An integrator builds welding cells for makers of trailers, farm machines and steel frames. Their seams run along parts over two metres long and into corners where a loose torch cable snags. It needs a six-axis arc-welding robot with a hollow wrist, delivered on its own pedestal, to stand between two fixtures.

The robot works two shifts a day among spatter, smoke and grinding dust. It runs from the integrator's present cabinets: 200 V servo outputs, 90 V brake outputs, and cables with 16 B power and 10 B signal plugs. Its end stops must meet ISO 10218-1.

Torches in stock need a 57 mm clear bore, a 75 mm spigot standing 5 mm proud, eight M4 threads on a 66 mm circle and a 4 mm pin hole. A 10 kg wire feeder, with four M6 screws on a 52 mm square, rides on the arm near the elbow.

The maker is a mid-sized machine builder. It has machining, sheet-metal, welding and assembly shops, and regular suppliers of castings, forgings, extrusions, mouldings, gears, heat treatment, drives and electronics.

| Need | Target or limit |
|---|---|
| Load at the flange | 12 kg, centred up to 110 mm ahead and 80 mm aside |
| Reach, upright axis to wrist centre | 2,272 mm |
| Speed | 180°/s on the three main axes, 360°/s on the three wrist axes |
| Swing about the upright axis | at least 300° |
| Repeatability, approached from one side | 0.1 mm |
| Height of the robot's foot above the floor | 270 to 340 mm |
| Floor space of the pedestal | 1.2 m square |
| Mass with pedestal | 1,100 kg |
| Protection | IP54 |
| Change of the internal cables | within an 8 h shift |
| Yearly volume | 1,200 |
| Factory cost without cabinet | about €14,000 |

# The design

**1. What the load asks of each axis**

For J2 and J3 the worst pose is the arm stretched out level. For J4 it is the wrist bent square to the forearm. The load's centre lies 75 + 110 = 185 mm ahead of the wrist centre and 80 mm aside, so J4 and J5 see up to 12 × 9.81 × √(0.185² + 0.08²) = 24 N m. J6 sees 12 × 9.81 × 0.08 = 9.4 N m. J6's drive reacts about J5's axis, so J5's own drive must hold up to 12 × 9.81 × (0.185 + 0.08) = 31 N m. With estimated link masses, J2 carries about 1,050 N m and J3 about 400. The feeder, 0.22 m past the elbow, and the load's overhang raise these to about 1,176 and 443.

**2. A short lower arm and a long forearm**

Reach is 75 + 840 + √(215² + 1,340²) = 2,272 mm. Two equal links of about 1,100 mm would reach as far. They would also move the elbow, about 38 kg with its motors, 260 mm further out and add 38 × 9.81 × 0.26 = 97 N m at J2. That would use up the reserve it has without the feeder. The long, slim forearm also gets deeper into a frame.

**3. Iron below J2, aluminium beyond it**

Base and turret are ductile iron, because their weight does not load J2. The lower arm, elbow, forearm and wrist are A356. A lower arm of the same walls in iron would add about 57 kg at 0.4 m, or 220 N m.

Over most of its length the forearm tube is 116 mm across with an 11 mm wall. If that section ran on to the flange, 12 kg would bend it 118 × 1,120³ / (3 × 70,000 × 5.06 × 10⁶) = 0.16 mm. The deflection is steady, so it does not spoil repeatability.

**4. Hollow main joints, with the motors beside them**

Motor cables outside the joints would hang in the spatter. J1, J2 and J3 therefore have cable sleeves with bores of 52, 42 and 31 mm, and each motor stands off the axis behind a spur stage. A motor driving J2's 41:1 reducer directly would have to give 1,050 / (0.85 × 41) = 30 N m. With the 25:103 stage, an 8 N m motor does it.

| Axis | Needed, N m | Drive, rated / peak | Gear limit, rated / peak |
|---|---|---|---|
| J1 | acceleration only | 8 × 0.85 × 36 × 119/33 = 882 / 2,648 | 1,180 / 2,940 |
| J2 | 1,050; 1,176 with feeder | 8 × 0.85 × 41 × 103/25 = 1,148 / 2,871 | 1,150 / 2,880 |
| J3 | 400; 443 with feeder | 3.8 × 0.85 × 41 × 75/23 = 431 / 1,079 | 435 / 1,080 |
| J4 | 24, plus the off-centre weight of wrist and wrist motors | 0.85 × 40.5 = 34 / 68 | twice rated |
| J5 | 31, plus the knuckle's weight | 1.3 × 27 = 35 / 70 | twice rated |
| J6 | 9.4 | 0.85 × 24.5 = 20 / 41 | twice rated |

The reducers contain the main bearings. J2's torque passes through twelve M10 screws at 68 mm radius. Their friction holds 12 × 27 kN × 0.15 × 0.068 m = 3.3 kN m, above the drive's peak.

**5. Keeping the wrist clear for the torch cable**

A fixed polycarbonate liner, 57 mm in the bore, runs through the forearm. Concentric drive tubes from the elbow would have to share the 12.5 mm between liner and lining with their bearings. Instead, the J5 and J6 motors sit in a pocket behind the wrist. They cost J3 about 32 N m.

Hypoid sets of 60:1, 40:1 and 36:1 give each wrist axis its reduction in one step. The J5 and J6 pinions lie side by side, each 18 mm off its ring's axis. The sets pass on only about 68% of the power, and the table allows for that. A mitre pair takes J6's drive round the corner.

The knuckle hangs on one crossed roller bearing. A mirrored fork would measure 224 mm across instead of 167.

**6. Cost settles the castings and gears**

At 1,200 a year, sand casting needs only patterns and cores, and it makes the closed hollow lower arm in one piece. A die-cast arm would need two halves and a joint. A welded one would need many seams and straightening.

The spur teeth are hobbed and induction-hardened but not ground. This saves an operation on six gears. Each pair has 0.14 mm of backlash, which takes up run-out and the play of the pilots.

**7. Stops that bend before the arm breaks**

J1 has a spring pin that meets a steel post at ±171.5°. J2 and J3 have steel pins, 40 and 20 mm thick, with rubber rings that meet cast lugs. The rings take a slow touch. A full-speed overrun, estimated at 1.1 kJ on J2, bends the tough pin, which is then changed.

J1's stop is too weak: at 210°/s and full reach, load and elbow alone bring ½ × (12 × 2.46² + 38 × 0.92²) × 3.67² = 0.7 kJ, and the post, which yields at about 355 × 12 × 33² / (4 × 30) = 39 kN, would have to give 18 mm. Before release, pin, post and what holds them must be made to take the whole arm's energy, without growing into the feeder conduit's room or cutting the swing below 300°, and the base needs further seats for the post, as ISO 10218-1 asks that J1 can be given adjustable stops. The model still has the weak stop and lacks the further seats.

**8. A heavy pedestal with anchors in the open**

Two 45 mm plates, 1,000 mm square, and a drum between them set the foot at 305 mm. The whole weighs 965 kg and resists 965 × 9.81 × 0.5 = 4.7 kN m about its edge before the anchors pull. At full reach the arm takes 1.2 kN m off this. The model's anchor studs end at the floor; their length in the concrete is still to be settled. The top plate's corners are cut back by 200 mm. The anchor centres stand 67 mm outside the cut, so their nuts are tightened from above.

**9. Cables that can be changed**

The wires lie loose through J1, J2 and J3 and are tied between the joints. J1 twists them by 170° over 220 mm, or 770° a metre. A connector plate, a hand hole in the lower arm and removable covers give access, so no joint is opened. The feeder's supply runs in an outside conduit from the turret to the elbow.

**Making**

- Pedestal: S235 plates flame-cut and drum rolled, then welded and painted.
- Seven castings: 1.5° draft and about 3 mm of stock on machined faces; then milled.
- Covers: four PC-ABS V0 mouldings with 3 mm walls.
- Spur gears: 42CrMo4, turned and hobbed, with ground bores.
- Sleeves, J4 hub and tool flange: C45, turned; seal tracks hardened and ground.
- J2 and J3 motor plates: S355, laser-cut, then bored, 12 and 10 mm thick.
- Brackets: S355 sheet, laser-cut and bent where needed.
- Liner and forearm lining: sawn from PC and HDPE tube.
- Bought: motors with brakes and encoders, reducers, hypoid and mitre gears, bearings, seals, couplings and sockets.

**Assembly and service**

1. Weld and anchor the pedestal.
2. Join turret, J1 reducer and base, and bolt the base down with four M16.
3. Bolt the J2 and J3 reducers to the lower arm, and hang it on the turret. Add J2's gear, plate and motor, then J1's motor.
4. Build elbow, J4 drive and forearm, and mount them on J3. Add J3's gear, plate and motor.
5. Bolt on the wrist housing before the knuckle, which then covers its screws. Add the two wrist motors.
6. Draw in the harness, close plate, lids and covers, fill with grease, and set the axes on their zero marks.

In service, grease goes in and out through plugs at each gear room.

**Check against the brief**

| Target | Verdict |
|---|---|
| 12 kg with feeder | To be tested. At full reach J2 is about 2% over its rating and J3 3%; that pose must not be held long on the motors. If their mean torque over a welding cycle, not yet worked out, is above the rating, they need stronger drives. J4 has 34 − 24 = 10 N m left for the wrist's weight and J5 has 35 − 31 = 4 N m for the knuckle's, if their hypoid sets do pass on 68%; that must be measured, and both weights summed |
| Reach | Met: 2,272 mm |
| Speed | To be tested under load. The drives are set for 210, 210, 265, 420, 450 and 720°/s, each within its motor's top speed. Lifting at full reach at 180°/s takes 1,176 × 3.14 / 0.85 = 4.3 kW from J2's 2.5 kW motor, so it can only be brief; unless the motor's curve shows 8.2 N m at 5,070 rpm, a larger one is needed. The same holds for J3's motor, with 3.9 N m at 4,010 rpm. J5 and J6 cannot both run flat out in the sense that adds up at J6's motor |
| Swing | Met: 340°, over 300° |
| Repeatability | To be tested. On reversal, J1's spur backlash alone is 0.14 / 89 / 36 × 2,272 = 0.1 mm at the wrist |
| Foot height, floor space | Met: 305 mm, within 270 to 340; 1,000 mm square, within 1,200 |
| Mass | Met: 965 kg of 1,100, from estimated weights |
| Torch, feeder and cabinet connections | Met in size: 57 mm bore, 75 mm spigot 5 mm proud, eight M4 on 66 mm, 4 mm pin hole; four M6 on a 52 mm square; 16 B and 10 B sockets, 200 V motors, 90 V brakes. The cabinets' pin layout and encoder signals must be asked of the integrator |
| IP54 | To be tested. Shoulder and J3 covers are open guards over sealed motors |
| ISO 10218-1 stops | Not met on J1 until its stop is changed as in section 7. To be tested by a crash, once the lugs and main bearings of J2 and J3 are calculated for the 180 and 85 kN that bend their pins. J4 to J6 have no hard stops and rely on the controller's limits |
| Cable change in 8 h | To be tested |
| Two shifts a day | Not shown: the life of gears, bearings and harness must be worked out |
| Yearly volume | To be tested in production; patterns, cores and moulds suit 1,200 a year |
| Cost | Not costed; quotes must be set against the €14,000. Sand castings, unground spur teeth and a plate pedestal serve it |

Other weak spots are the cables. The harness is a wear part. The feeder's conduit has only a few millimetres of room at the J1 stop, and bends tighter than advisable at the far ends of J2 and J3. Its clamps and loops must be redrawn to give it more room and wider bends.

design.py (build123d, millimetres) builds the pieces and their assembly, and ends with product, the parts list, where each made piece names the folder of its shop programs. Its other words: bodies: what moves as one, the first standing still; joins: how the copies of a body hold; joints: a tree, each at 0 in the pose drawn; couples: gears, screws, belts and cables; order: each copy with the way it comes from, and how far; show: about six seconds of the product at work; stands: false if it is held, hung or bolted down; mounted: what a wall, door or bench holds; yearly: how many are made in a year; spec: the ratings, loads, sizes and flows of such a product; drives: what moves each axis; tools: tool points with their payload; harnesses: wires and cables with their ends, holds and runs, cut to length. Part 1 of 5:

FILE: design.py
"""Six-axis hollow-wrist arc welding robot, 12 kg at 2272 mm, on its steel pedestal."""

import math
from collections import defaultdict, namedtuple
from functools import cache

from build123d import *


# ---------------------------------------------------------------- axes and pose
PEDESTAL_H, PEDESTAL_TURN = 305, 10
J2_OUT, J2_UP, ARM_L, J4_UP, FOREARM_L, FLANGE_L = 75, 425, 840, 215, 1340, 75
J1_POSE, J2_POSE, FOREARM_DIP = 90 - PEDESTAL_TURN, -23, 55
J3_POSE, J5_POSE = FOREARM_DIP - J2_POSE, 90 - FOREARM_DIP
TOOL_BORE, PAYLOAD = 57, 12
RANGES = {"J1": (-170, 170), "J2": (-100, 160), "J3": (-215, 87), "J4": (-200, 200), "J5": (-180, 180), "J6": (-450, 450)}

FLOOR = Rot(0, 0, PEDESTAL_TURN)
BASE = FLOOR * Pos(0, 0, PEDESTAL_H)
TURRET = Pos(0, 0, PEDESTAL_H)
ARM = TURRET * Pos(J2_OUT, 0, J2_UP) * Rot(0, J2_POSE, 0)
ELBOW = ARM * Pos(0, 0, ARM_L) * Rot(0, J3_POSE, 0)
FOREARM = ELBOW * Pos(0, 0, J4_UP)
WRIST = FOREARM * Pos(FOREARM_L, 0, 0)
KNUCKLE = WRIST * Rot(0, J5_POSE, 0)

# ---------------------------------------------------------------- shop sizes
DRAFT = math.tan(math.radians(1.5))
STOCK = 3  # on cast faces that are machined
PLAY, WIDE_PLAY, TIGHT = 0.02, 0.07, 0.02  # on the radius: of a pilot, of one over 180 across, of a press fit
SLOT_RUN = 1  # a dowel's slot is H8 across, and by so much longer than wide
UNSTRETCHED = 0.975  # the bore of a rubber ring, as a share of its seat
PITCH = {3: 0.5, 4: 0.7, 5: 0.8, 6: 1, 8: 1.25, 10: 1.5, 12: 1.75, 16: 2, 20: 2.5}
CLEARANCE = {3: 3.4, 4: 4.5, 5: 5.5, 6: 6.6, 8: 9, 10: 11, 12: 13.5, 16: 18, 20: 22}
COUNTERBORE = {3: 6, 4: 7.5, 5: 10, 6: 11, 8: 15, 10: 18, 12: 20, 16: 30}
CAP_HEAD = {3: (5.5, 2.5), 4: (7, 3), 5: (8.5, 4), 6: (10, 5), 8: (13, 6), 10: (16, 8), 12: (18, 10), 16: (24, 14)}  # ISO 4762: head, key
KEYS = {8: (2, 1.2, 1), 9: (3, 1.8, 1.4), 15: (5, 3, 2.3), 16: (5, 3, 2.3), 19: (6, 3.5, 2.8), 24: (8, 4, 3.3)}  # DIN 6885: width, depth in shaft, in hub
BALLS = {"7201 B": (12, 32, 10), "7002 A": (15, 32, 9), "7905 C": (25, 42, 9), "NKIA 5902": (15, 28, 18)}  # bearings that take thrust: bore, outside, width
CROSS_BEARING, CAP_BEARING = "NKIA 5902", "7905 C"
(BALL_BORE, BALL_D, BALL_W), (CAP_BORE, CAP_D, CAP_W) = BALLS[CROSS_BEARING], BALLS[CAP_BEARING]
NEEDLE_BORE, NEEDLE_D, NEEDLE_W = 15, 23, 16  # needle bearing NK 15/16
LIP_SLOPE = 0.35  # of the lead-in to a lip seal's track: 19 degrees, to DIN 3760
FINE_PITCH, NUT_T, CLAMP_GAP = 1, 5, 0.2  # of bearing nuts; what a cap stays off its face, so that it bears on the ring
WASHERS = {5: (5.3, 10, 1), 8: (8.4, 16, 1.6)}  # ISO 7089
SHIM_LAND, SHIM_T = 3.5, 0.5  # the width of a shim ring; the middle grade of shims, from which the fitter picks the one that sets mesh or preload
GASKET_T, GASKET_GAP = 1, 0.8  # free, and screwed down
FOAM_T, FOAM_GAP, SPACER_D = 3, 2, 7  # a foam gasket: free, and screwed down on spacer rings of this diameter
SIDE_FOAM_T, SIDE_FOAM_GAP, SIDE_SPACER_D = 2, 1.2, 6  # the same on the narrow seat of the forearm cover
GLANDS, CORNER_GLAND = {1.5: (2.1, 1.15), 2: (2.7, 1.5)}, 2.1  # O-ring grooves by cord: width and depth; the chamfer that holds a cord of 1.5


# ---------------------------------------------------------------- sketches and places
def facing(at, way, across=None):
    """A place at a point with its z along a direction."""
    return Plane(at, x_dir=across or ((0, 1, 0) if abs(way[0]) > 0.9 else (1, 0, 0)), z_dir=way).location


def up(z, flipped=False):
    return Pos(0, 0, z) * Rot(180 * flipped, 0, 0)


def right(y):
    """A face that looks to the robot's right (-y); points on it are (x, z)."""
    return facing((0, y, 0), (0, -1, 0))


def left(y):
    """A face that looks to the robot's left (+y); points on it are (x, -z)."""
    return facing((0, y, 0), (0, 1, 0))


def ahead(x):
    """A face that looks along +x; points on it are (y, z)."""
    return facing((x, 0, 0), (1, 0, 0))


def polar(radius, angle):
    return radius * math.cos(math.radians(angle)), radius * math.sin(math.radians(angle))


def ring(radius, count, start=0):
    return [polar(radius, start + 360 * k / count) for k in range(count)]


def grid(us, vs):
    return [(u, v) for u in us for v in vs]


def flipped(points):
    """The same points as seen from the other side."""
    return [(p[0], -p[1], *p[2:]) for p in reversed(points)]


def box(u0, u1, v0, v1, radius=0):
    return [(u0, v0, radius), (u1, v0, radius), (u1, v1, radius), (u0, v1, radius)]


def slot(width):
    return box(-(width + SLOT_RUN) / 2, (width + SLOT_RUN) / 2, -width / 2, width / 2, width / 2)


def turns(corners):
    """Each corner (u, v, size) of a closed outline, with the ways to the corner before and the one after."""
    points = [Vector(c[0], c[1]) for c in corners]
    for k, (p, c) in enumerate(zip(points, corners)):
        yield p, points[k - 1] - p, points[(k + 1) % len(points)] - p, c[2] if len(c) > 2 else 0


def inset(corners, by):
    """An anticlockwise outline moved inward."""
    moved = []
    for p, a, b, radius in turns(corners):
        a, b = a.normalized(), b.normalized()
        na, nb = Vector(a.Y, -a.X), Vector(-b.Y, b.X)
        q = p + (na + nb) * (by / (1 + na.dot(nb)))
        moved.append((q.X, q.Y, radius and max(radius - math.copysign(1, b.cross(a).Z) * by, 1)))
    return moved


def arcs(corners):
    """Start, middle and end of each corner's radius."""
    for p, a, b, radius in turns(corners):
        a, b = a.normalized(), b.normalized()
        half = math.acos(max(a.dot(b), -1)) / 2
        yield (p + a * (radius / math.tan(half)), p + (a + b).normalized() * (radius / math.sin(half) - radius), p + b * (radius / math.tan(half))) if radius else (p, p, p)


def joined(bends, curve, place):
    edges = []
    for (start, middle, end), (after, _, _) in zip(bends, bends[1:] + bends[:1]):
        edges += [curve(start, middle, end)] if start != end else []
        edges += [Edge.make_line(end, after)] if (after - end).length > 1e-4 else []
    return place * Wire(edges)


def outline(corners, place=Location()):
    """A closed wire through corners (u, v, radius); a number gives a circle of that radius."""
    if isinstance(corners, (int, float)):
        return place * Wire.make_circle(corners)
    return joined(list(arcs(corners)), Edge.make_three_point_arc, place)


def blended(corners, place):
    """A closed wire whose corners (u, v, reach) are blended over that reach, or over less where the sides are short."""
    return joined([(p + a * min(reach / a.length, 0.45), p, p + b * min(reach / b.length, 0.45)) for p, a, b, reach in turns(corners)], Edge.make_bezier, place)


def sketch(corners, place=Location()):
    return Face(outline(corners, place))


def drafted(corners, place, *levels):
    """Sketches of one outline at heights over a place, each drawn in by the draft; (height, more) draws it in further."""
    levels = [level if isinstance(level, tuple) else (level, 0) for level in levels]
    return [sketch(corners - (abs(h) * DRAFT + more) if isinstance(corners, (int, float)) else inset(corners, abs(h) * DRAFT + more), place * up(h)) for h, more in levels]


def chamfered(profile):
    """The points of a turned profile (radius, z, chamfer)."""
    points = []
    for p, a, b, size in turns(profile):
        points += [p + a.normalized() * size, p + b.normalized() * size] if size else [p]
    return [(round(p.X, 4), round(p.Y, 4)) for p in points]


def half_section(profile, place=Location()):
    return place * Face(Wire.make_polygon([(r, 0, z) for r, z in chamfered(profile)]))


def axis_of(place):
    return Axis(place.position, Plane(place).z_dir)


def turn(profile, place=Location(), mode=Mode.ADD):
    """Revolves a profile about the z of a place, in the part being built."""
    revolve(half_section(profile, place), axis_of(place), mode=mode)


def tube(r0, r1, z0, z1, edge=0):
    return [(r0, z0, edge if r0 else 0), (r1, z0, edge), (r1, z1, edge), (r0, z1, edge if r0 else 0)]


def faired(rows, count):
    """Rows at even steps, on curves that pass through the given rows and never overshoot them."""
    steps = [math.hypot(b[0] - a[0], max(abs(v - u) for u, v in zip(a[1:], b[1:]))) for a, b in zip(rows, rows[1:])]
    rates = [[(v - u) / h for u, v in zip(a, b)] for a, b, h in zip(rows, rows[1:], steps)]
    slopes = [rates[0], *([2 * p * q / (p + q) if p * q > 0 else 0 for p, q in zip(a, b)] for a, b in zip(rates, rates[1:])), rates[-1]]
    even = []
    for i in range(count):
        s, k = i * sum(steps) / (count - 1), 0
        while k < len(steps) - 1 and s > steps[k]:
            s, k = s - steps[k], k + 1
        t, h = s / steps[k], steps[k]
        even.append([(1 + 2 * t) * (1 - t) ** 2 * a + t * (1 - t) ** 2 * h * p + t * t * (3 - 2 * t) * b + t * t * (t - 1) * h * q
                     for a, b, p, q in zip(rows[k], rows[k + 1], slopes[k], slopes[k + 1])])
    return even


# ---------------------------------------------------------------- machined features
# A hole's place is its mouth and a flat's place its floor, in the piece's own frame, with z out of the metal.
Drilling = namedtuple("Drilling", "name place d depth kind through lead thread inner", defaults=[0])
Flat = namedtuple("Flat", "name place corners height")
Fastener = namedtuple("Fastener", "standard d length")
AT, MANY, PROFILE, FASTENERS, O_RINGS, HOLES, FLATS = {}, {}, {}, {}, {}, defaultdict(list), defaultdict(list)
CENTRE = [(0, 0)]


def drilled(piece, name, place, d, depth, points=CENTRE, kind="plain", through=False, lead=0, thread=0):
    HOLES[piece] += [Drilling(name, AT[piece].inverse() * place * Pos(u, v), d, depth, kind, through, lead, thread) for u, v in points]


def bored(piece, name, place, d, depth, points=CENTRE, through=False, lead=0.5):
    """An H7 seat with its lead-in."""
    drilled(piece, name, place, d, depth, points, "seat", through, lead)


def tapped(piece, name, place, d, thread, points=CENTRE, through=False, depth=None):
    drilled(piece, name, place, d, depth or thread + 3 * PITCH[d] * (not through), points, "tapped", through, 0, thread)


def grooved(piece, name, place, inner, outer, depth):
    """A ring groove in a face, between two diameters."""
    HOLES[piece].append(Drilling(name, AT[piece].inverse() * place, outer, depth, "groove", False, 0, 0, inner))


def milled(piece, name, place, corners, height):
    FLATS[piece].append(Flat(name, AT[piece].inverse() * place, corners, height))


def screwed(name, place, points, d, length, grip, held, into, sunk=0, wall=0, standard="ISO4762", washer=None):
    """Screws through the pieces held, into the face at place. sunk: the counterbore in the last piece held; wall: tapped right through so much."""
    _, across, under = WASHERS[d] if washer else (0, 0, 0)
    FASTENERS[name], MANY[name] = Fastener(standard, d, length), [place * Pos(u, v, grip + under) for u, v in points]
    if washer:
        MANY[washer] = [place * Pos(u, v, grip) for u, v in points]
    if sunk:
        drilled(held[-1], name, place * up(grip + sunk), max(COUNTERBORE[d], across + 1), sunk, points, "counterbore")
    for piece in held:
        drilled(piece, name, place * up(grip), CLEARANCE[d], grip, points, through=True)
    tapped(into, name, place, d, wall or math.ceil(length - grip - under + 1.5 * PITCH[d]), points, bool(wall))


def dowelled(name, place, points, d, length, above, below, gap=0, slotted=None):
    """slotted: the piece in which the last dowel only sets the angle. It stands in a slot that points at the first dowel or, if it is alone, at the pilot."""
    FASTENERS[name], MANY[name] = Fastener("ISO2338", d, length), [place * Pos(u, v, -length / 2) for u, v in points]
    depth, lead = length / 2 + 0.5, 0.3
    bored(below, name, place, d, depth, points[:-1] if slotted == below else points, lead=lead)
    bored(above, name, place * up(gap, True), d, depth, flipped(points[:-1] if slotted == above else points), lead=lead)
    if slotted:
        (u0, v0), (u, v) = (CENTRE + points)[-2:]
        mouth = place * Pos(u, v) * Rot(0, 0, math.degrees(math.atan2(v - v0, u - u0)))
        drilled(slotted, name, mouth * up(gap, True) if slotted == above else mouth, d, depth, kind="slot", lead=lead)


def o_ring(name, place, bore, cord):
    """An O-ring that lies on the face at place."""
    O_RINGS[f"{name} O-ring"], AT[f"{name} O-ring"] = (bore, cord), place * up(cord / 2)


def gland(name, z, side):
    """An O-ring's groove in the face at z, as profile points from the inside out; side: the way into the metal."""
    bore, cord = O_RINGS[f"{name} O-ring"]
    width, deep = GLANDS[cord]
    return [(bore / 2, z), (bore / 2, z + side * deep), (bore / 2 + width, z + side * deep), (bore / 2 + width, z)]


def hole_profile(hole):
    r, bottom = hole.d / 2, -hole.depth
    if hole.kind == "tapped" and hole.thread < hole.depth:
        core = r - PITCH.get(hole.d, FINE_PITCH) / 2
        side = [(r, 0), (r, -hole.thread), (core, -hole.thread), (core, bottom)]
    else:
        side = [(r + hole.lead, 0), (r, -hole.lead), (r, bottom)] if hole.lead else [(r, 0), (r, bottom)]
    return [(hole.inner / 2, 0), *side, (hole.inner / 2, bottom)]


def hole_room(hole):
    if hole.kind != "slot":
        return Solid.revolve(half_section(hole_profile(hole), hole.place), 360, axis_of(hole.place))
    with BuildPart() as room:
        extrude(sketch(slot(hole.d), hole.place * up(0, True)), hole.depth)
        extrude(sketch(slot(hole.d + 2 * hole.lead), hole.place * up(0, True)), hole.lead, taper=45)
    return room.part.solid()


def machine(piece):
    """Cuts the flats and the holes of a piece from the part being built."""
    flats = [Solid.extrude(sketch(flat.corners, flat.place), Plane(flat.place).z_dir * flat.height) for flat in FLATS[piece]]
    holes = [hole_room(hole) for hole in HOLES[piece]]
    for cuts in filter(None, (flats, holes)):
        add(cuts, clean=False, mode=Mode.SUBTRACT)


# ---------------------------------------------------------------- pedestal
PLATE_HALF, PLATE_T, PLATE_CORNER, DRUM_R, DRUM_T, DRUM_SEAM = 500, 45, 200, 375, 10, 1
DRUM_H = PEDESTAL_H - 2 * PLATE_T
FLOOR_PLATE = box(-PLATE_HALF, PLATE_HALF, -PLATE_HALF, PLATE_HALF)
TOP_PLATE = chamfered(box(-PLATE_HALF, PLATE_HALF, -PLATE_HALF, PLATE_HALF, PLATE_CORNER))
ANCHORS, ANCHOR_D, ANCHOR_L = grid((-455, 455), (-440, 440)), 20, 110
PINS, PIN_D = [(-268, -250), (268, 190)], 16
SPARE_HOLES = [*grid((-237, 237), (-295, -232, 170, 238)), *grid((-185, 185), (-232, 238))]  # for the bases of other robots
EDGE_HOLES = [*grid((-470, 470), (-65, 0, 65)), *grid((-63, 63), (-475, 475))]
AT |= {"Floor plate": FLOOR, "Pedestal drum": FLOOR * up(PLATE_T) * Rot(0, 0, 90), "Top plate": BASE * up(-PLATE_T)}
MANY["Locating pin"] = [BASE * Pos(*p) for p in PINS]
MANY["Anchor stud"] = [FLOOR * Pos(*p, ANCHOR_L) for p in ANCHORS]
MANY["Anchor washer"] = [FLOOR * Pos(*p, PLATE_T) for p in ANCHORS]
MANY["Anchor nut"] = [FLOOR * Pos(*p, PLATE_T + 3) for p in ANCHORS]
PROFILE["Locating pin"] = [(0, -20), (PIN_D / 2 + TIGHT, -20, 0.8), (PIN_D / 2 + TIGHT, 0), (11, 0), (11, 26), (3, 38), (0, 38)]
drilled("Floor plate", "anchor holes", FLOOR * up(PLATE_T), CLEARANCE[ANCHOR_D], PLATE_T, ANCHORS, through=True)
bored("Top plate", "pin holes", BASE, PIN_D, PLATE_T, PINS, through=True)
drilled("Top plate", "spare holes", BASE, 22, PLATE_T, SPARE_HOLES + EDGE_HOLES, through=True)

# ---------------------------------------------------------------- links
AT |= {"Base": BASE, "Turret": TURRET, "Lower arm": ARM, "Elbow housing": ELBOW, "Forearm": FOREARM, "Wrist housing": WRIST, "Knuckle": KNUCKLE}

FOOT_HALF, FOOT_T, FOOT_BOLTS = 171.5, 22, grid((-150, 150), (-150, 150))
FOOT_SIDE = [(FOOT_HALF, -FOOT_HALF, 12), (FOOT_HALF, -112, 6), (FOOT_HALF - 5, -102, 6), (FOOT_HALF - 5, 102, 6), (FOOT_HALF, 112, 6)]  # with a locating pad at each corner
FOOT = [(x * c - y * s, x * s + y * c, r) for c, s in ring(1, 4) for x, y, r in FOOT_SIDE]
BASE_SHOULDER, BASE_CEILING, BASE_REAR, NECK_R, NECK_TOP = 157, 143, 160, 130, 194

DECK_LOW, DECK_TOP, DECK_SIDE, DECK_CEILING, TOWER_FACE = 228, 298, -126, 286, -100
DECK = [(DECK_LOW - STOCK, 0, 146, 146), (240, 2, 153, 150), (270, 10, 162, 151), (DECK_TOP + 2, 16, 168, 151)]  # z, centre, half length, half width
TOWER = [(-62, 238, 10), (112, 238, 20), (192, 322, 90), (193, 543, 117), (-38, 543, 117)]
LEDGE = [(-30, -196, -20, 258, 296), (0, -197, -8, 252, 307), (86, -194, -10, 255, 305), (153, -142, -14, 279, 304)]  # y, x from, to, z from, to
J2_LUGS = [[(88, 244, 12), (132, 244, 10), (144, 260, 4), (126, 289, 4), (88, 287, 12)], [(-88, 285, 4), (-5, 285, 4), (-10, 337, 4), (-26, 361, 4), (-86, 320, 6)]]
DECK_RIBS, DECK_LIP, LIP_FACE = (-12, 7, 27, 54), box(62, 140, 272, 293, 5), 150
LIP_BLEND = [(60, 30, 138, 244), (112, 32, 136, 250), (148, 64, 134, 274)]  # y, x from, to, lowest z
LEDGE_GUSSET = [(40, -168, -8, -88, 230), (120, -160, -12, -88, 233), (150, -122, -38, -82, 272)]  # y, x from, to, x and z of its point

ARM_PARTING, ARM_WALL = -152, 15
# z, then x of front and rear, y of the inner face and of the shoulder, and x, y of the two ridges of the outer face
ARM_ROWS = [
    (-117, 22, -22, -131, -164, 8, -170, -10, -170), (-103, 60, -60, -131, -168, 18, -185, -26, -185), (-76, 92, -92, -131, -174, 20, -210, -40, -211),
    (-41, 112, -112, -131, -180, 16, -235, -51, -238), (0, 119, -125, -131, -185, 10, -247, -61, -251), (50, 108, -141, -131, -191, 2, -253, -74, -258),
    (105, 78, -157, -131, -197, -9, -256, -88, -263), (160, 51, -170, -143, -201, -24, -257, -104, -265), (225, 28, -182, -145, -205, -41, -257, -120, -266),
    (300, 9, -191, -145, -208, -55, -256, -132, -265), (400, -3, -195, -145, -208, -63, -252, -138, -261), (500, -4, -190, -145, -205, -62, -245, -133, -254),
    (600, 8, -176, -141, -195, -52, -234, -120, -244), (690, 31, -156, -134, -179, -33, -218, -98, -230), (745, 51, -138, -124, -171, -17, -208, -80, -218),
    (790, 69, -121, -92, -166, -2, -205, -64, -207), (840, 87, -99, -87, -161, 18, -194, -46, -194), (885, 78, -77, -87, -159, 24, -180, -32, -180),
    (912, 54, -54, -87, -157, 18, -168, -21, -168), (928, 19, -19, -87, -155, 7, -158, -7, -158)]
ARM_PADS = [((-151, 312), (-158, 362)), ((-162, 524), (-152, 573))]
CLAMP_BOSSES = {-268: [(-88, 36), (-103, 106)], -243: [(-97, 689), (-88, 752)]}
BUMPER_AT, ARM_EYE, ARM_VENT = (-35, 160), (-5, 866), [(-6, -86, 4), (42, -74, 4), (16, -56, 6)]
# The outer face steps down in a chevron under the arm's head. Across the face: where the step begins, its foot, and where it has run out.
ARM_STEP = [((-65, -216, 782), (-70, -218, 746), (-96, -248, 610)), ((-58, -211, 782), (-63, -211, 746), (-88, -242, 610)), ((-7, -209, 780), (-18, -202, 744), (-50, -234, 610)),
            ((27, -187, 722), (14, -185, 676), (-8, -209, 580)), ((34, -182, 712), (21, -182, 664), (-2, -204, 570))]
HAND_HOLE, LID_SEAT, ARM_SHELF = (-114, 143), -146, -222  # the harness is tied and earthed on a shelf behind the hand hole

DRUM_REAR, DRUM_KNEE, DRUM_FRONT, J4_DRUM_R, J4_NOSE_R, WEB_FACE, PAD_TOP = 130, 200, 273, 108, 80, -45, 329
WEB = [(-90, -90, 45), (120, -90, 150), (262, 62, 150), (272, 150, 10), (135, 150, 5), (128, 92, 25), (-90, 92, 50)]
J4_DIP, J4_SEAT, J4_PINION_X, J4_OFFSET, J4_FLANGE = 28, 138, 205, 35, 125
J4_SIDE = FOREARM * Rot(-90 - J4_DIP, 0, 0)  # z along the J4 motor, x along the forearm
J4_RIM = [(204, -108, 14), (296, -82, 14), (296, 6, 30), (258, 80, 60), (200, 155, 16), (160, 148, 20), (134, 95, 30), (134, -48, 20)]
J4_ROOT = [(204, -312, 14), (262, -280, 14), (264, -140, 30), (250, -66, 60), (200, -6, 16), (157, -13, 20), (131, -62, 30), (131, -215, 20)]
J4_NOTCH, CABLE_WAY, CABLE_WAY_R = (258, -35, 122), (30, 73), 14
WEB_RIB_HOLE, WEB_LUGS, WEB_BOSS, NOSE_TAB = (73, 82), grid((-5, 46), [89]), (164, -16), box(254, 286, -8, 8, 3)

TUBE_START, TUBE_BORE, HEAD_START, HEAD_END, CHEEK, POCKET_FLOOR, POCKET_HALF, POCKET_END = 295, 44, 903, 1203, -30, -38, 49.5, 1191
TUBE = [(56.5, TUBE_START - STOCK), (57.2, 297), (57.5, 312), (57.5, 468), (54.5, 484), (54.5, 490.5), (53.7, 492), (54.5, 493.5), (54.5, 500), (58, 518),
        (58, 736.5), (57.2, 738), (58, 739.5), (58, 874), (56.2, 886), (54.7, 888), (55.5, 890), (55.5, 912)]
HEAD = [(HEAD_START - 6, -50, 56, 56), (HEAD_START, -56, 60, 60), (1100, -87, 60, 60), (1165, -97, 58, 58.5), (HEAD_END + STOCK, -103, 52, 53)]  # x, y from, to, half height
MOUTH = [(1060, 75, 0), (1108, CHEEK, 22), (1230, CHEEK, 0), (1230, 75, 0)]
CHEEK_BOSSES, HOSE_BOSS, TUBE_NOTCH = grid([1177], (-30, 30)), (920, 0), box(495, 507, -9, 9, 2.7)
LINER_WEB, GUIDE_R = (985, 997), 34
SIDE_SEAT = FOREARM * Pos(905, -52.4, 0) * Rot(0, 0, -9) * right(0)  # under the forearm cover

WRIST_ROOT, WRIST_R, WRIST_IN, WRIST_OUT, WRIST_FLANGE = HEAD_END - FOREARM_L, 54, 50, 98, 18
WRIST_NECK = [(WRIST_ROOT - STOCK, -101, -30, 51), (-116, -102, -30, 50), (-96, -103, -49, 48.6), (-80, -103, -58, 48), (-20, -100, -58, 47)]
WRIST_END = [(-WRIST_R, -WRIST_R, WRIST_R), (26, -WRIST_R, 8), (WRIST_R, -23, 8), (WRIST_R + 0.6, 0), (WRIST_R, 23, 8), (26, WRIST_R, 8), (-WRIST_R, WRIST_R, WRIST_R)]
KNUCKLE_BACK, KNUCKLE_TOP, KNUCKLE_FRONT, KNUCKLE_R, MITRE_ROOM, MITRE_FLOOR = 41.5, 25, 60, 55, 81, 31
KNUCKLE_PLATE = [(KNUCKLE_FRONT + STOCK, -47, 2, 54), (KNUCKLE_TOP + 2, -46, 0, 53), (12, -45.6, -17, 52.5), (-22, -45, -25, 51), (-40, -44.6, -26.5, 39), (-53, -44.3, -28, 20)]
KNUCKLE_PORTS = (-35, 35)  # degrees from the side that is open

# ---------------------------------------------------------------- motors: IEC 60072 style flanges
# sockets: the middle of the power socket and of the encoder socket, the way they face and their size
# peak: what the amplifier lets a motor give; for J2 and J3 that is what their reducers bear, for J4 to J6 twice the rated torque, which the hypoid sets and their keys bear
# All are rated at 3000 rpm or more, with 3.9 to 4.5 N m a litre of stator, and run up to 6000 rpm.
Motor = namedtuple("Motor", "frame corner pilot circle screw flange stator brake length shaft reach kw rated peak amps grams sockets")
MOTORS = {
    "J1": Motor(130, 82, 110, 145, 8, 12, 120, 165, 205, 24, 42, 2.5, 8, 24, 11, 10500, [((-27, -79.5, 148), (1, 0, 0), 28), ((-25, -56, 186), (1, 0, 0), 20)]),
    "J2": Motor(110, 73, 95, 130, 8, 14, 154, 190, 214, 19, 42, 2.5, 8, 20, 14, 10400, [((22, -69.5, 169), (0, 0, -1), 28), ((-20, -64, 201), (0, 0, -1), 20)]),
    "J3": Motor(90, 58, 80, 100, 6, 10, 106, 129, 145, 16, 32, 1.2, 3.8, 9.5, 7, 5200, [((-57, 0, 117.5), (0, 0, -1), 22), ((-53, 20, 137), (0, 0, -1), 16)]),
    "J4": Motor(60, 38, 50, 70, 4, 6, 56, 82, 102, 8, 20, 0.4, 0.85, 1.7, 2.5, 1400, [((-40, -6, 26), (0, 1, 0), 18), ((-29, 0, 91), (0, 1, 0), 13)]),
    "J5": Motor(60, 38, 50, 70, 4, 6, 80, 104, 122, 9, 20, 0.4, 1.3, 2.6, 2.8, 1750, [((-9, 36, 33), (0, 0, 1), 13), ((9, 36, 33), (0, 0, 1), 13)]),
    "J6": Motor(60, 38, 50, 70, 4, 6, 56, 80, 102, 9, 20, 0.4, 0.85, 1.7, 2.5, 1400, [((-8, 21, 97), (0, 0, 1), 13), ((8, 21, 97), (0, 0, 1), 13)])}
MOTOR_PARTS, PILOT_H, SHOULDER_H = ("stator", "rotor", "brake", "encoder"), 3, 6


def motor_on(j, place, piece, wall=0):
    """Seats a motor on a piece: pilot and four screws."""
    m = MOTORS[j]
    AT.update({f"{j} motor {part}": place for part in MOTOR_PARTS})
    bored(piece, "motor pilot", place, m.pilot, PILOT_H + (j != "J4"))
    if "mount" not in piece:  # it closes a gear room
        o_ring(f"{j} motor", place, m.pilot + 3, 1.5)
    screwed(f"{j} motor screw", place, ring(m.circle / 2, 4, 45), m.screw, {8: 25, 6: 18, 4: 14}[m.screw], m.flange, [f"{j} motor stator"], piece, wall=wall)


# ---------------------------------------------------------------- J1 to J3: hollow cycloidal reducers behind a spur stage
# z runs from the reducer toward the motor, from the face that the reducer is bolted to on the motor's side.
Stage = namedtuple("Stage", "place ratio pinion gear toward gear_z gear_w shaft_in shaft_out gear_screw flange_z sleeve_in sleeve_out")
# Only the teeth are hardened, by induction, so that the thin wheels stay true; their flanks are not ground
MODULE, BACKLASH, GEAR_RECESS = 1.5, 0.07, 3  # the backlash comes off each gear, and takes up the play of the pilots
STAGES = {
    "J1": Stage(TURRET * up(DECK_LOW), 36, 33, 119, 135, 33, 14, 34, 46, 5, 74, 26, 29),
    "J2": Stage(TURRET * Pos(J2_OUT, 0, J2_UP) * left(TOWER_FACE), 41, 25, 103, 45, 33, 14, 27, 39, 5, 74, 21, 24),
    "J3": Stage(ELBOW * left(WEB_FACE), 41, 23, 75, 8, 26, 12, 20, 30, 4, 57, 15.5, 18)}
D1, D2, D3 = (s.place for s in STAGES.values())
J1_SEAT, J2_SEAT, J3_SEAT = -63, -28, -39  # where the other link is bolted on
J2_STEP, J2_BACK, J3_BACK, J2_WALL, J3_WALL, J2_ROOM, J3_ROOM, J2_PLATE, J3_PLATE = -73, -83, -79, 20, 15, 82, 60.5, 62, 47
J1_CASE, J1_CARRIER, J2_CASE, J2_CARRIER, J3_CASE, J3_CARRIER = 112, 108, 95, 50, 64, 35  # pilot radii
for j, bore in (("J1", 230), ("J2", 168), ("J3", 114)):
    o_ring(f"{j} reducer", STAGES[j].place * up(0, True), bore, 2)
o_ring("J1 carrier", D1 * up(J1_SEAT), 120, 2)
AT |= {"J2 seal": D2, "J3 seal": D3}
PROFILE |= {
    "J2 seal": tube(24, 31, J2_BACK, J2_BACK + 8, 0.5), "J3 seal": tube(18, 23.5, J3_BACK, J3_BACK + 7, 0.5),
    "J1 reducer case": [(108.5, -33), (140, -33, 1), (140, 0), *gland("J1 reducer", 0, -1)[::-1], (J1_CASE - WIDE_PLAY, 0), (J1_CASE - WIDE_PLAY, 9, 1), (108.5, 9)],
    "J1 reducer carrier": [(38, J1_SEAT + 3), (54, J1_SEAT + 3), (54, J1_SEAT), *gland("J1 carrier", J1_SEAT, 1), (J1_CARRIER - WIDE_PLAY, J1_SEAT, 1),
                           (J1_CARRIER - WIDE_PLAY, 18, 1), (46.05, 18), (46.05, -45), (52, -45), (52, -56), (38, -56)],
    "J1 reducer input": [(34, -55.9, 0.5), (51.9, -55.9), (51.9, -45.1), (46 - PLAY, -45.1), (46 - PLAY, 36, 0.5), (34, 36, 0.5)],
    "J2 reducer case": [(31, J2_BACK, 0.5), (75, J2_BACK), (85, J2_STEP), (J2_CASE - WIDE_PLAY, J2_STEP, 1), (J2_CASE - WIDE_PLAY, J2_SEAT), (115, J2_SEAT), (115, -14, 1), (82.5, -14),
                        (82.5, J2_BACK + 9, 10), (27, J2_BACK + 9), (27, J2_BACK + 8), (31, J2_BACK + 8)],
    "J2 reducer carrier": [(39.05, J2_BACK + 9.5), (82, J2_BACK + 9.5, 10), (82, -13.5), (96, -13.5), (96, 0), *gland("J2 reducer", 0, -1)[::-1],
                           (J2_CARRIER - PLAY, 0), (J2_CARRIER - PLAY, 6, 1), (39.05, 6)],
    "J2 reducer input": tube(27, 39 - PLAY, J2_BACK + 9.5, 36, 0.5),
    "J3 reducer case": [(23.5, J3_BACK, 0.5), (J3_CASE - PLAY, J3_BACK, 1), (J3_CASE - PLAY, J3_SEAT), (80, J3_SEAT), (80, -28, 1), (55.5, -28), (55.5, J3_BACK + 9),
                        (20.5, J3_BACK + 9), (20.5, J3_BACK + 7), (23.5, J3_BACK + 7)],
    "J3 reducer carrier": [(30.05, J3_BACK + 9.5), (55, J3_BACK + 9.5, 1), (55, -27.5), (65, -27.5), (65, 0), *gland("J3 reducer", 0, -1)[::-1],
                           (J3_CARRIER - PLAY, 0), (J3_CARRIER - PLAY, 5, 1), (30.05, 5)],
    "J3 reducer input": tube(20, 30 - PLAY, J3_BACK + 9.5, 29, 0.5)}
# A sleeve's far end, the end of its hardened and ground seal track, its collar and its near end. That of J1 stands above the deck, so that the wires twist over more length.
SLEEVES = {"J1": (-80, -58, DECK_CEILING - DECK_LOW, 90), "J2": (J2_BACK - 5, J2_BACK + 13, J2_PLATE, 74), "J3": (J3_BACK - 5, J3_BACK + 12, J3_PLATE, 57)}
SLEEVE_LEAD, SLEEVE_STEP = 3, 0.3
PINION_AT, END_SCREW, WASHER_T = {}, {"J1": 6, "J2": 6, "J3": 5}, 3

for j, s in STAGES.items():
    m, (far, track, collar, near) = MOTORS[j], SLEEVES[j]
    PINION_AT[j] = polar(MODULE * (s.pinion + s.gear) / 2, s.toward)
    tip, hub, low = MODULE * (s.pinion / 2 + 1), MODULE * (s.pinion / 2 - 2), s.flange_z - m.reach - 1
    long, rim = m.reach + 1 - SHOULDER_H, MODULE * (s.gear / 2 + 1)
    AT |= {f"{j} reducer {part}": s.place for part in ("case", "carrier", "input")}
    AT |= {f"{j} sleeve": s.place, f"{j} centre gear": s.place * up(s.gear_z) * Rot(0, 0, s.toward)}
    AT[f"{j} pinion"] = s.place * Pos(*PINION_AT[j], low) * Rot(0, 0, s.toward + 180 + 180 / s.pinion)
    AT[f"{j} end washer"] = s.place * Pos(*PINION_AT[j], low - WASHER_T)
    PROFILE[f"{j} pinion"] = [(m.shaft / 2, 0, 0.5), (tip, 0), (tip, s.gear_w + 4), (hub, s.gear_w + 4), (hub, long, 0.5), (m.shaft / 2, long, 0.5)]
    PROFILE[f"{j} centre gear"] = [(s.shaft_out, 0, 0.5), (rim, 0), (rim, s.gear_w), (s.shaft_in, s.gear_w, 0.5), (s.shaft_in, GEAR_RECESS), (s.shaft_out, GEAR_RECESS)]
    PROFILE[f"{j} end washer"] = tube(CLEARANCE[END_SCREW[j]] / 2, m.shaft / 2 + 4, 0, WASHER_T)
    shank, seat, neck = s.sleeve_out + SLEEVE_STEP, s.sleeve_out + 2 * TIGHT, s.sleeve_out - 0.5
    PROFILE[f"{j} sleeve"] = [(s.sleeve_in, far, 0.8), (s.sleeve_out - LIP_SLOPE * SLEEVE_LEAD, far), (s.sleeve_out, far + SLEEVE_LEAD), (s.sleeve_out, track), (shank, track + 1),
                              (shank, collar - 3), (s.sleeve_out + 2.5, collar - 3), (s.sleeve_out + 2.5, collar), (seat, collar),
                              *([(seat, s.flange_z - 2), (neck, s.flange_z), (neck, near, 0.5)] if near > s.flange_z else [(seat, near, 0.8)]), (s.sleeve_in, near, 1)]
    screwed(f"{j} gear screw", s.place * up(s.gear_z + GEAR_RECESS), ring((s.shaft_in + s.shaft_out) / 2, 6), s.gear_screw, 4 * s.gear_screw, s.gear_w - GEAR_RECESS,
            [f"{j} centre gear"], f"{j} reducer input")

# J1
milled("Base", "mounting face", BASE * up(0, True), box(-215, 215, -215, 215, 45), 6)
for side in (-1, 1):
    milled("Base", "locating face", BASE * up(-STOCK - 0.5) * Pos(side * 138, -FOOT_HALF - 15.5), box(-58, 58, -18, 18, 11), FOOT_T + 8)
milled("Base", "neck", BASE * up(NECK_TOP), NECK_R + 5, 6)
bored("Base", "carrier seat", BASE * up(NECK_TOP), 2 * J1_CARRIER, NECK_TOP - DECK_LOW - J1_SEAT, lead=1)
bored("Base", "seal seat", D1 * up(J1_SEAT), 72, 8)
drilled("Base", "cable way", D1 * up(J1_SEAT - 8), 62, 20, through=True)
AT["J1 seal"], PROFILE["J1 seal"] = D1 * up(J1_SEAT - 8), tube(29, 36, 0, 8, 0.5)
milled("Turret", "J1 face", D1 * up(0, True), 160, 6)
bored("Turret", "case pilot", D1 * up(0, True), 2 * J1_CASE, 10, lead=1)
milled("Turret", "sleeve shoulder", TURRET * up(DECK_CEILING, True), 56, 5)
bored("Turret", "sleeve seat", TURRET * up(DECK_CEILING, True), 2 * STAGES["J1"].sleeve_out, 23, through=True)
LEDGE_TOP = D1 * up(STAGES["J1"].flange_z)
milled("Turret", "motor face", LEDGE_TOP, box(-225, 25, -33, 175, 11), 8)
motor_on("J1", LEDGE_TOP * Pos(*PINION_AT["J1"]), "Turret")
drilled("Turret", "pinion room", LEDGE_TOP * up(-PILOT_H - 1), 56, 44, [PINION_AT["J1"]])
drilled("Turret", "end screw room", LEDGE_TOP * up(-PILOT_H - 45), 12, 5, [PINION_AT["J1"]], "counterbore")
screwed("J1 case screw", D1 * up(0, True), ring(126, 12, 15), 10, 35, 21, ["J1 reducer case"], "Turret", sunk=12)
screwed("J1 carrier screw", D1 * up(J1_SEAT, True), ring(86, 12, 15 - PEDESTAL_TURN), 12, 40, 21, ["Base"], "J1 reducer carrier", sunk=8)
dowelled("J1 case dowel", D1, [polar(126, 0)], 8, 20, "Turret", "J1 reducer case", slotted="Turret")
dowelled("J1 carrier dowel", D1 * up(J1_SEAT), [polar(86, 180 + PEDESTAL_TURN)], 8, 20, "J1 reducer carrier", "Base", slotted="Base")
screwed("Base bolt", BASE, FOOT_BOLTS, 16, 45, FOOT_T - 2, ["Base"], "Top plate", sunk=7)

# J2
J2_LID = [(-98, -98, 95), (98, -98, 95), (122, 20, 10), (122, 122, 9), (20, 122, 10), (-98, 98, 95)]
AT["J2 motor plate"] = D2 * up(J2_PLATE)
milled("Turret", "J2 face", D2 * up(0, True), 116, 6)
bored("Turret", "carrier pilot", D2 * up(0, True), 2 * J2_CARRIER, J2_WALL + STOCK, through=True, lead=1)
milled("Turret", "plate face", D2 * up(J2_PLATE), box(-160, 150, -150, 122.5, 11), 5)
drilled("Turret", "pinion room", D2 * up(J2_PLATE), 50, J2_PLATE - J2_WALL, [PINION_AT["J2"]])
milled("Lower arm", "J2 face", D2 * up(J2_SEAT), 125, 8)
bored("Lower arm", "J2 case seat", D2 * up(J2_SEAT), 2 * J2_CASE, J2_SEAT - J2_STEP + 1, lead=1)
screwed("J2 case screw", D2 * up(J2_SEAT), ring(105, 24, J2_POSE), 8, 30, 14, ["J2 reducer case"], "Lower arm")
screwed("J2 carrier screw", D2, ring(68, 12), 10, 35, J2_WALL, ["Turret"], "J2 reducer carrier", sunk=4)
dowelled("J2 case dowel", D2 * up(J2_SEAT), [polar(105, J2_POSE + 7.5)], 6, 16, "J2 reducer case", "Lower arm", slotted="Lower arm")
dowelled("J2 carrier dowel", D2, [polar(68, 195)], 8, 20, "Turret", "J2 reducer carrier", slotted="Turret")
screwed("J2 plate screw", D2 * up(J2_PLATE), [polar(90, a) for a in (-15, -55, -95, -135, 185, 145, 105)], 6, 20, 12, ["J2 motor plate"], "Turret")
dowelled("J2 plate dowel", D2 * up(J2_PLATE), [polar(90, a) for a in (-35, 165)], 6, 12, "J2 motor plate", "Turret", slotted="J2 motor plate")

# J3
J3_LID = [(-73, -73, 72), (57, -73, 72), (143, 12, 32), (86, 73, 50), (-73, 73, 72)]
AT["J3 motor plate"] = D3 * up(J3_PLATE)
milled("Elbow housing", "J3 face", D3 * up(0, True), 72, 6)
bored("Elbow housing", "carrier pilot", D3 * up(0, True), 2 * J3_CARRIER, J3_WALL + STOCK, through=True, lead=1)
milled("Elbow housing", "plate face", D3 * up(J3_PLATE), [(-110, -100, 20), (100, -100, 20), (148, -5, 20), (148, 110, 20), (-110, 110, 20)], 5)
drilled("Elbow housing", "pinion room", D3 * up(J3_PLATE), 40, J3_PLATE - J3_WALL + 1, [PINION_AT["J3"]])
milled("Lower arm", "J3 face", D3 * up(J3_SEAT), 88, 10)
bored("Lower arm", "J3 case seat", D3 * up(J3_SEAT), 2 * J3_CASE, J3_SEAT - J3_BACK + 2, lead=1)
screwed("J3 case screw", D3 * up(J3_SEAT), ring(72, 16, -J3_POSE), 6, 20, 11, ["J3 reducer case"], "Lower arm")
screwed("J3 carrier screw", D3, ring(47, 14, STAGES["J3"].toward + 180 / 14), 8, 30, J3_WALL, ["Elbow housing"], "J3 reducer carrier", sunk=4, washer="J3 carrier washer")
dowelled("J3 case dowel", D3 * up(J3_SEAT), [polar(72, 11.25 - J3_POSE)], 5, 12, "J3 reducer case", "Lower arm", slotted="Lower arm")
dowelled("J3 carrier dowel", D3, [polar(47, STAGES["J3"].toward + 180)], 6, 12, "Elbow housing", "J3 reducer carrier", slotted="Elbow housing")
screwed("J3 plate screw", D3 * up(J3_PLATE), [polar(66.5, a) for a in (62, 110, 155, -155, -110, -62)], 5, 20, 10, ["J3 motor plate"], "Elbow housing")
dowelled("J3 plate dowel", D3 * up(J3_PLATE), [polar(66.5, a) for a in (86, -86)], 5, 10, "J3 motor plate", "Elbow housing", slotted="J3 motor plate")

LIDS = {"J2": (J2_LID, STAGES["J2"].flange_z - J2_PLATE), "J3": (J3_LID, STAGES["J3"].flange_z - J3_PLATE)}
for j, (_, thick) in LIDS.items():
    top = AT[f"{j} motor plate"] * up(thick)
    motor_on(j, top * Pos(*PINION_AT[j]) * Rot(0, 0, 45 * (j == "J3")), f"{j} motor plate", wall=thick)
    drilled(f"{j} motor plate", "pinion hole", top * up(-PILOT_H - 1), 46, thick, [PINION_AT[j]], through=True)
    bored(f"{j} motor plate", "sleeve seat", AT[f"{j} motor plate"] * up(0, True), 2 * STAGES[j].sleeve_out, thick, through=True)
for j, d in END_SCREW.items():
    AT[f"{j} motor rotor"] = AT[f"{j} pinion"] * up(MOTORS[j].reach + 1)
    screwed(f"{j} end screw", AT[f"{j} pinion"] * up(1, True), CENTRE, d, 16, WASHER_T + 1, [f"{j} end washer"], f"{j} motor rotor")

# ---------------------------------------------------------------- high-ratio hypoid sets
# Each pinion has one spiral tooth, so the ring's teeth are the ratio. radius: the pinion's pitch radius; face: the radii between which the ring's teeth lie;
# side: the way that they look along the ring's z; cut: from where to where the pinion is toothed.
Hypoid = namedtuple("Hypoid", "teeth lead radius face side cut bearing grams")
HYPOIDS = {"J4": Hypoid(60, 4.34, 8, (75, 90), 1, (68, 87), "7002 A", 1300),
           "J5": Hypoid(40, 3.2, 5.5, (27.5, 35.5), 1, (0, 11), "7201 B", 130),
           "J6": Hypoid(36, 3.57, 6, (27.5, 35.5), -1, (0, 14), "7201 B", 255)}
HYPOID_TIP, HYPOID_ROOT, HYPOID_PLAY = 0.27, 0.35, 0.02  # shares of the lead over and under the pitch line; backlash as lapped
HYPOID_NOSE, HYPOID_FRICTION = 1.2, 0.05  # the chamfer at a pinion's end; of hard, lapped flanks in gear grease


def tip_radius(j):
    return HYPOIDS[j].radius + HYPOID_TIP * HYPOIDS[j].lead


def pinion_bearings(j, front, piece, mouth):
    """A matched pair, back to back, from z = front of the pinion. The shim before it sets the mesh and nothing else: the lock nut draws the inner rings
    together, which preloads them, and the ring nut clamps the outer rings on whichever shim is fitted."""
    place, (_, outside, width) = AT[f"{j} hypoid pinion"], BALLS[HYPOIDS[j].bearing]
    back = front + 2 * width
    MANY[f"{j} pinion shim"], MANY[f"{j} pinion bearing"] = [place * up(front - SHIM_T)], [place * up(front), place * up(front + width)]
    AT[f"{j} lock nut"] = AT[f"{j} ring nut"] = place * up(back)
    bored(piece, "pinion bearings", place * up(mouth), outside, mouth - front + SHIM_T, lead=0)
    drilled(piece, "ring nut", place * up(mouth), outside + FINE_PITCH, mouth - back + 2, kind="tapped", thread=mouth - back + 2)


# ---------------------------------------------------------------- J4: a hypoid ring on a hollow hub
ROLL = FOREARM * ahead(0)  # z along the forearm
HUB_IN, HUB_TRACK, HUB_OUT, HUB_REAR, HUB_WEB, RING_BACK, RING_FACE, PARTITION_R = 57, 60, 71, 167, 261, 183, 197, 96
J4_DRIVE = J4_SIDE * Pos(J4_PINION_X, J4_OFFSET)
J4_BALLS, J4_TIPS, HUB_LEAD, HUB_PILOT = 94, RING_FACE + HYPOID_TIP * HYPOIDS["J4"].lead, 2.5, 59
J4_JOURNAL, _, J4_BALL_W = BALLS[HYPOIDS["J4"].bearing]
J4_PINION_END = J4_BALLS + 2 * J4_BALL_W + NUT_T + 1  # the lock nut's thread runs out at this end
LINER_R, LINER_FROM, LINER_TO, REAR_T = 30, 124, 1002, 3
ROOT_PILOT, LINING_T, LINING_GRIP, LINING_FROM, LINING_TO = 45.5, 1.5, 0.08, HUB_WEB, 890  # the lining keeps the wrist's wires off the cored bore
# It lies between a shoulder of the hub, in which the screws' heads are sunk, and a rib in the forearm, with room to grow when warm
HUB_SHOULDER, LINING_PLAY, LINING_RIB_R, LINING_RIB_W, LINING_RIB_ARC = 6, 6, 41, 8, 120
GUIDE_LIP, GUIDE_BEAD = 0.3, 1  # the guide shuts the forearm: by so much its lip presses on the liner, and its bead on the cored hole

AT |= {name: ROLL for name in ("J4 bearing outer", "J4 bearing inner", "J4 hub", "J4 ring gear", "J4 partition", "J4 seal", "Liner", "Liner guide", "Liner bush", "Forearm lining")}
AT |= {"J4 hypoid pinion": J4_DRIVE, "Rear plate": ROLL * up(DRUM_REAR - REAR_T), "J4 ring shim": ROLL * up(RING_FACE - 4 - SHIM_T)}
o_ring("J4 bearing", ROLL * up(DRUM_FRONT), 131, 1.5)
REAR_SLOPE = math.radians(36)  # from the round of the rear plate up to the top pad
REAR_KNEE, REAR_TAB = J4_DRUM_R * math.tan(math.pi / 4 - REAR_SLOPE / 2), (J4_DRUM_R - (PAD_TOP - J4_UP) * math.cos(REAR_SLOPE)) / math.sin(REAR_SLOPE)
REAR_OUTLINE = [(-J4_DRUM_R, -J4_DRUM_R, J4_DRUM_R), (J4_DRUM_R, -J4_DRUM_R, J4_DRUM_R), (J4_DRUM_R, REAR_KNEE, J4_DRUM_R),
                (REAR_TAB, PAD_TOP - J4_UP, 5), (-REAR_TAB, PAD_TOP - J4_UP, 5), (-J4_DRUM_R, REAR_KNEE, J4_DRUM_R)]
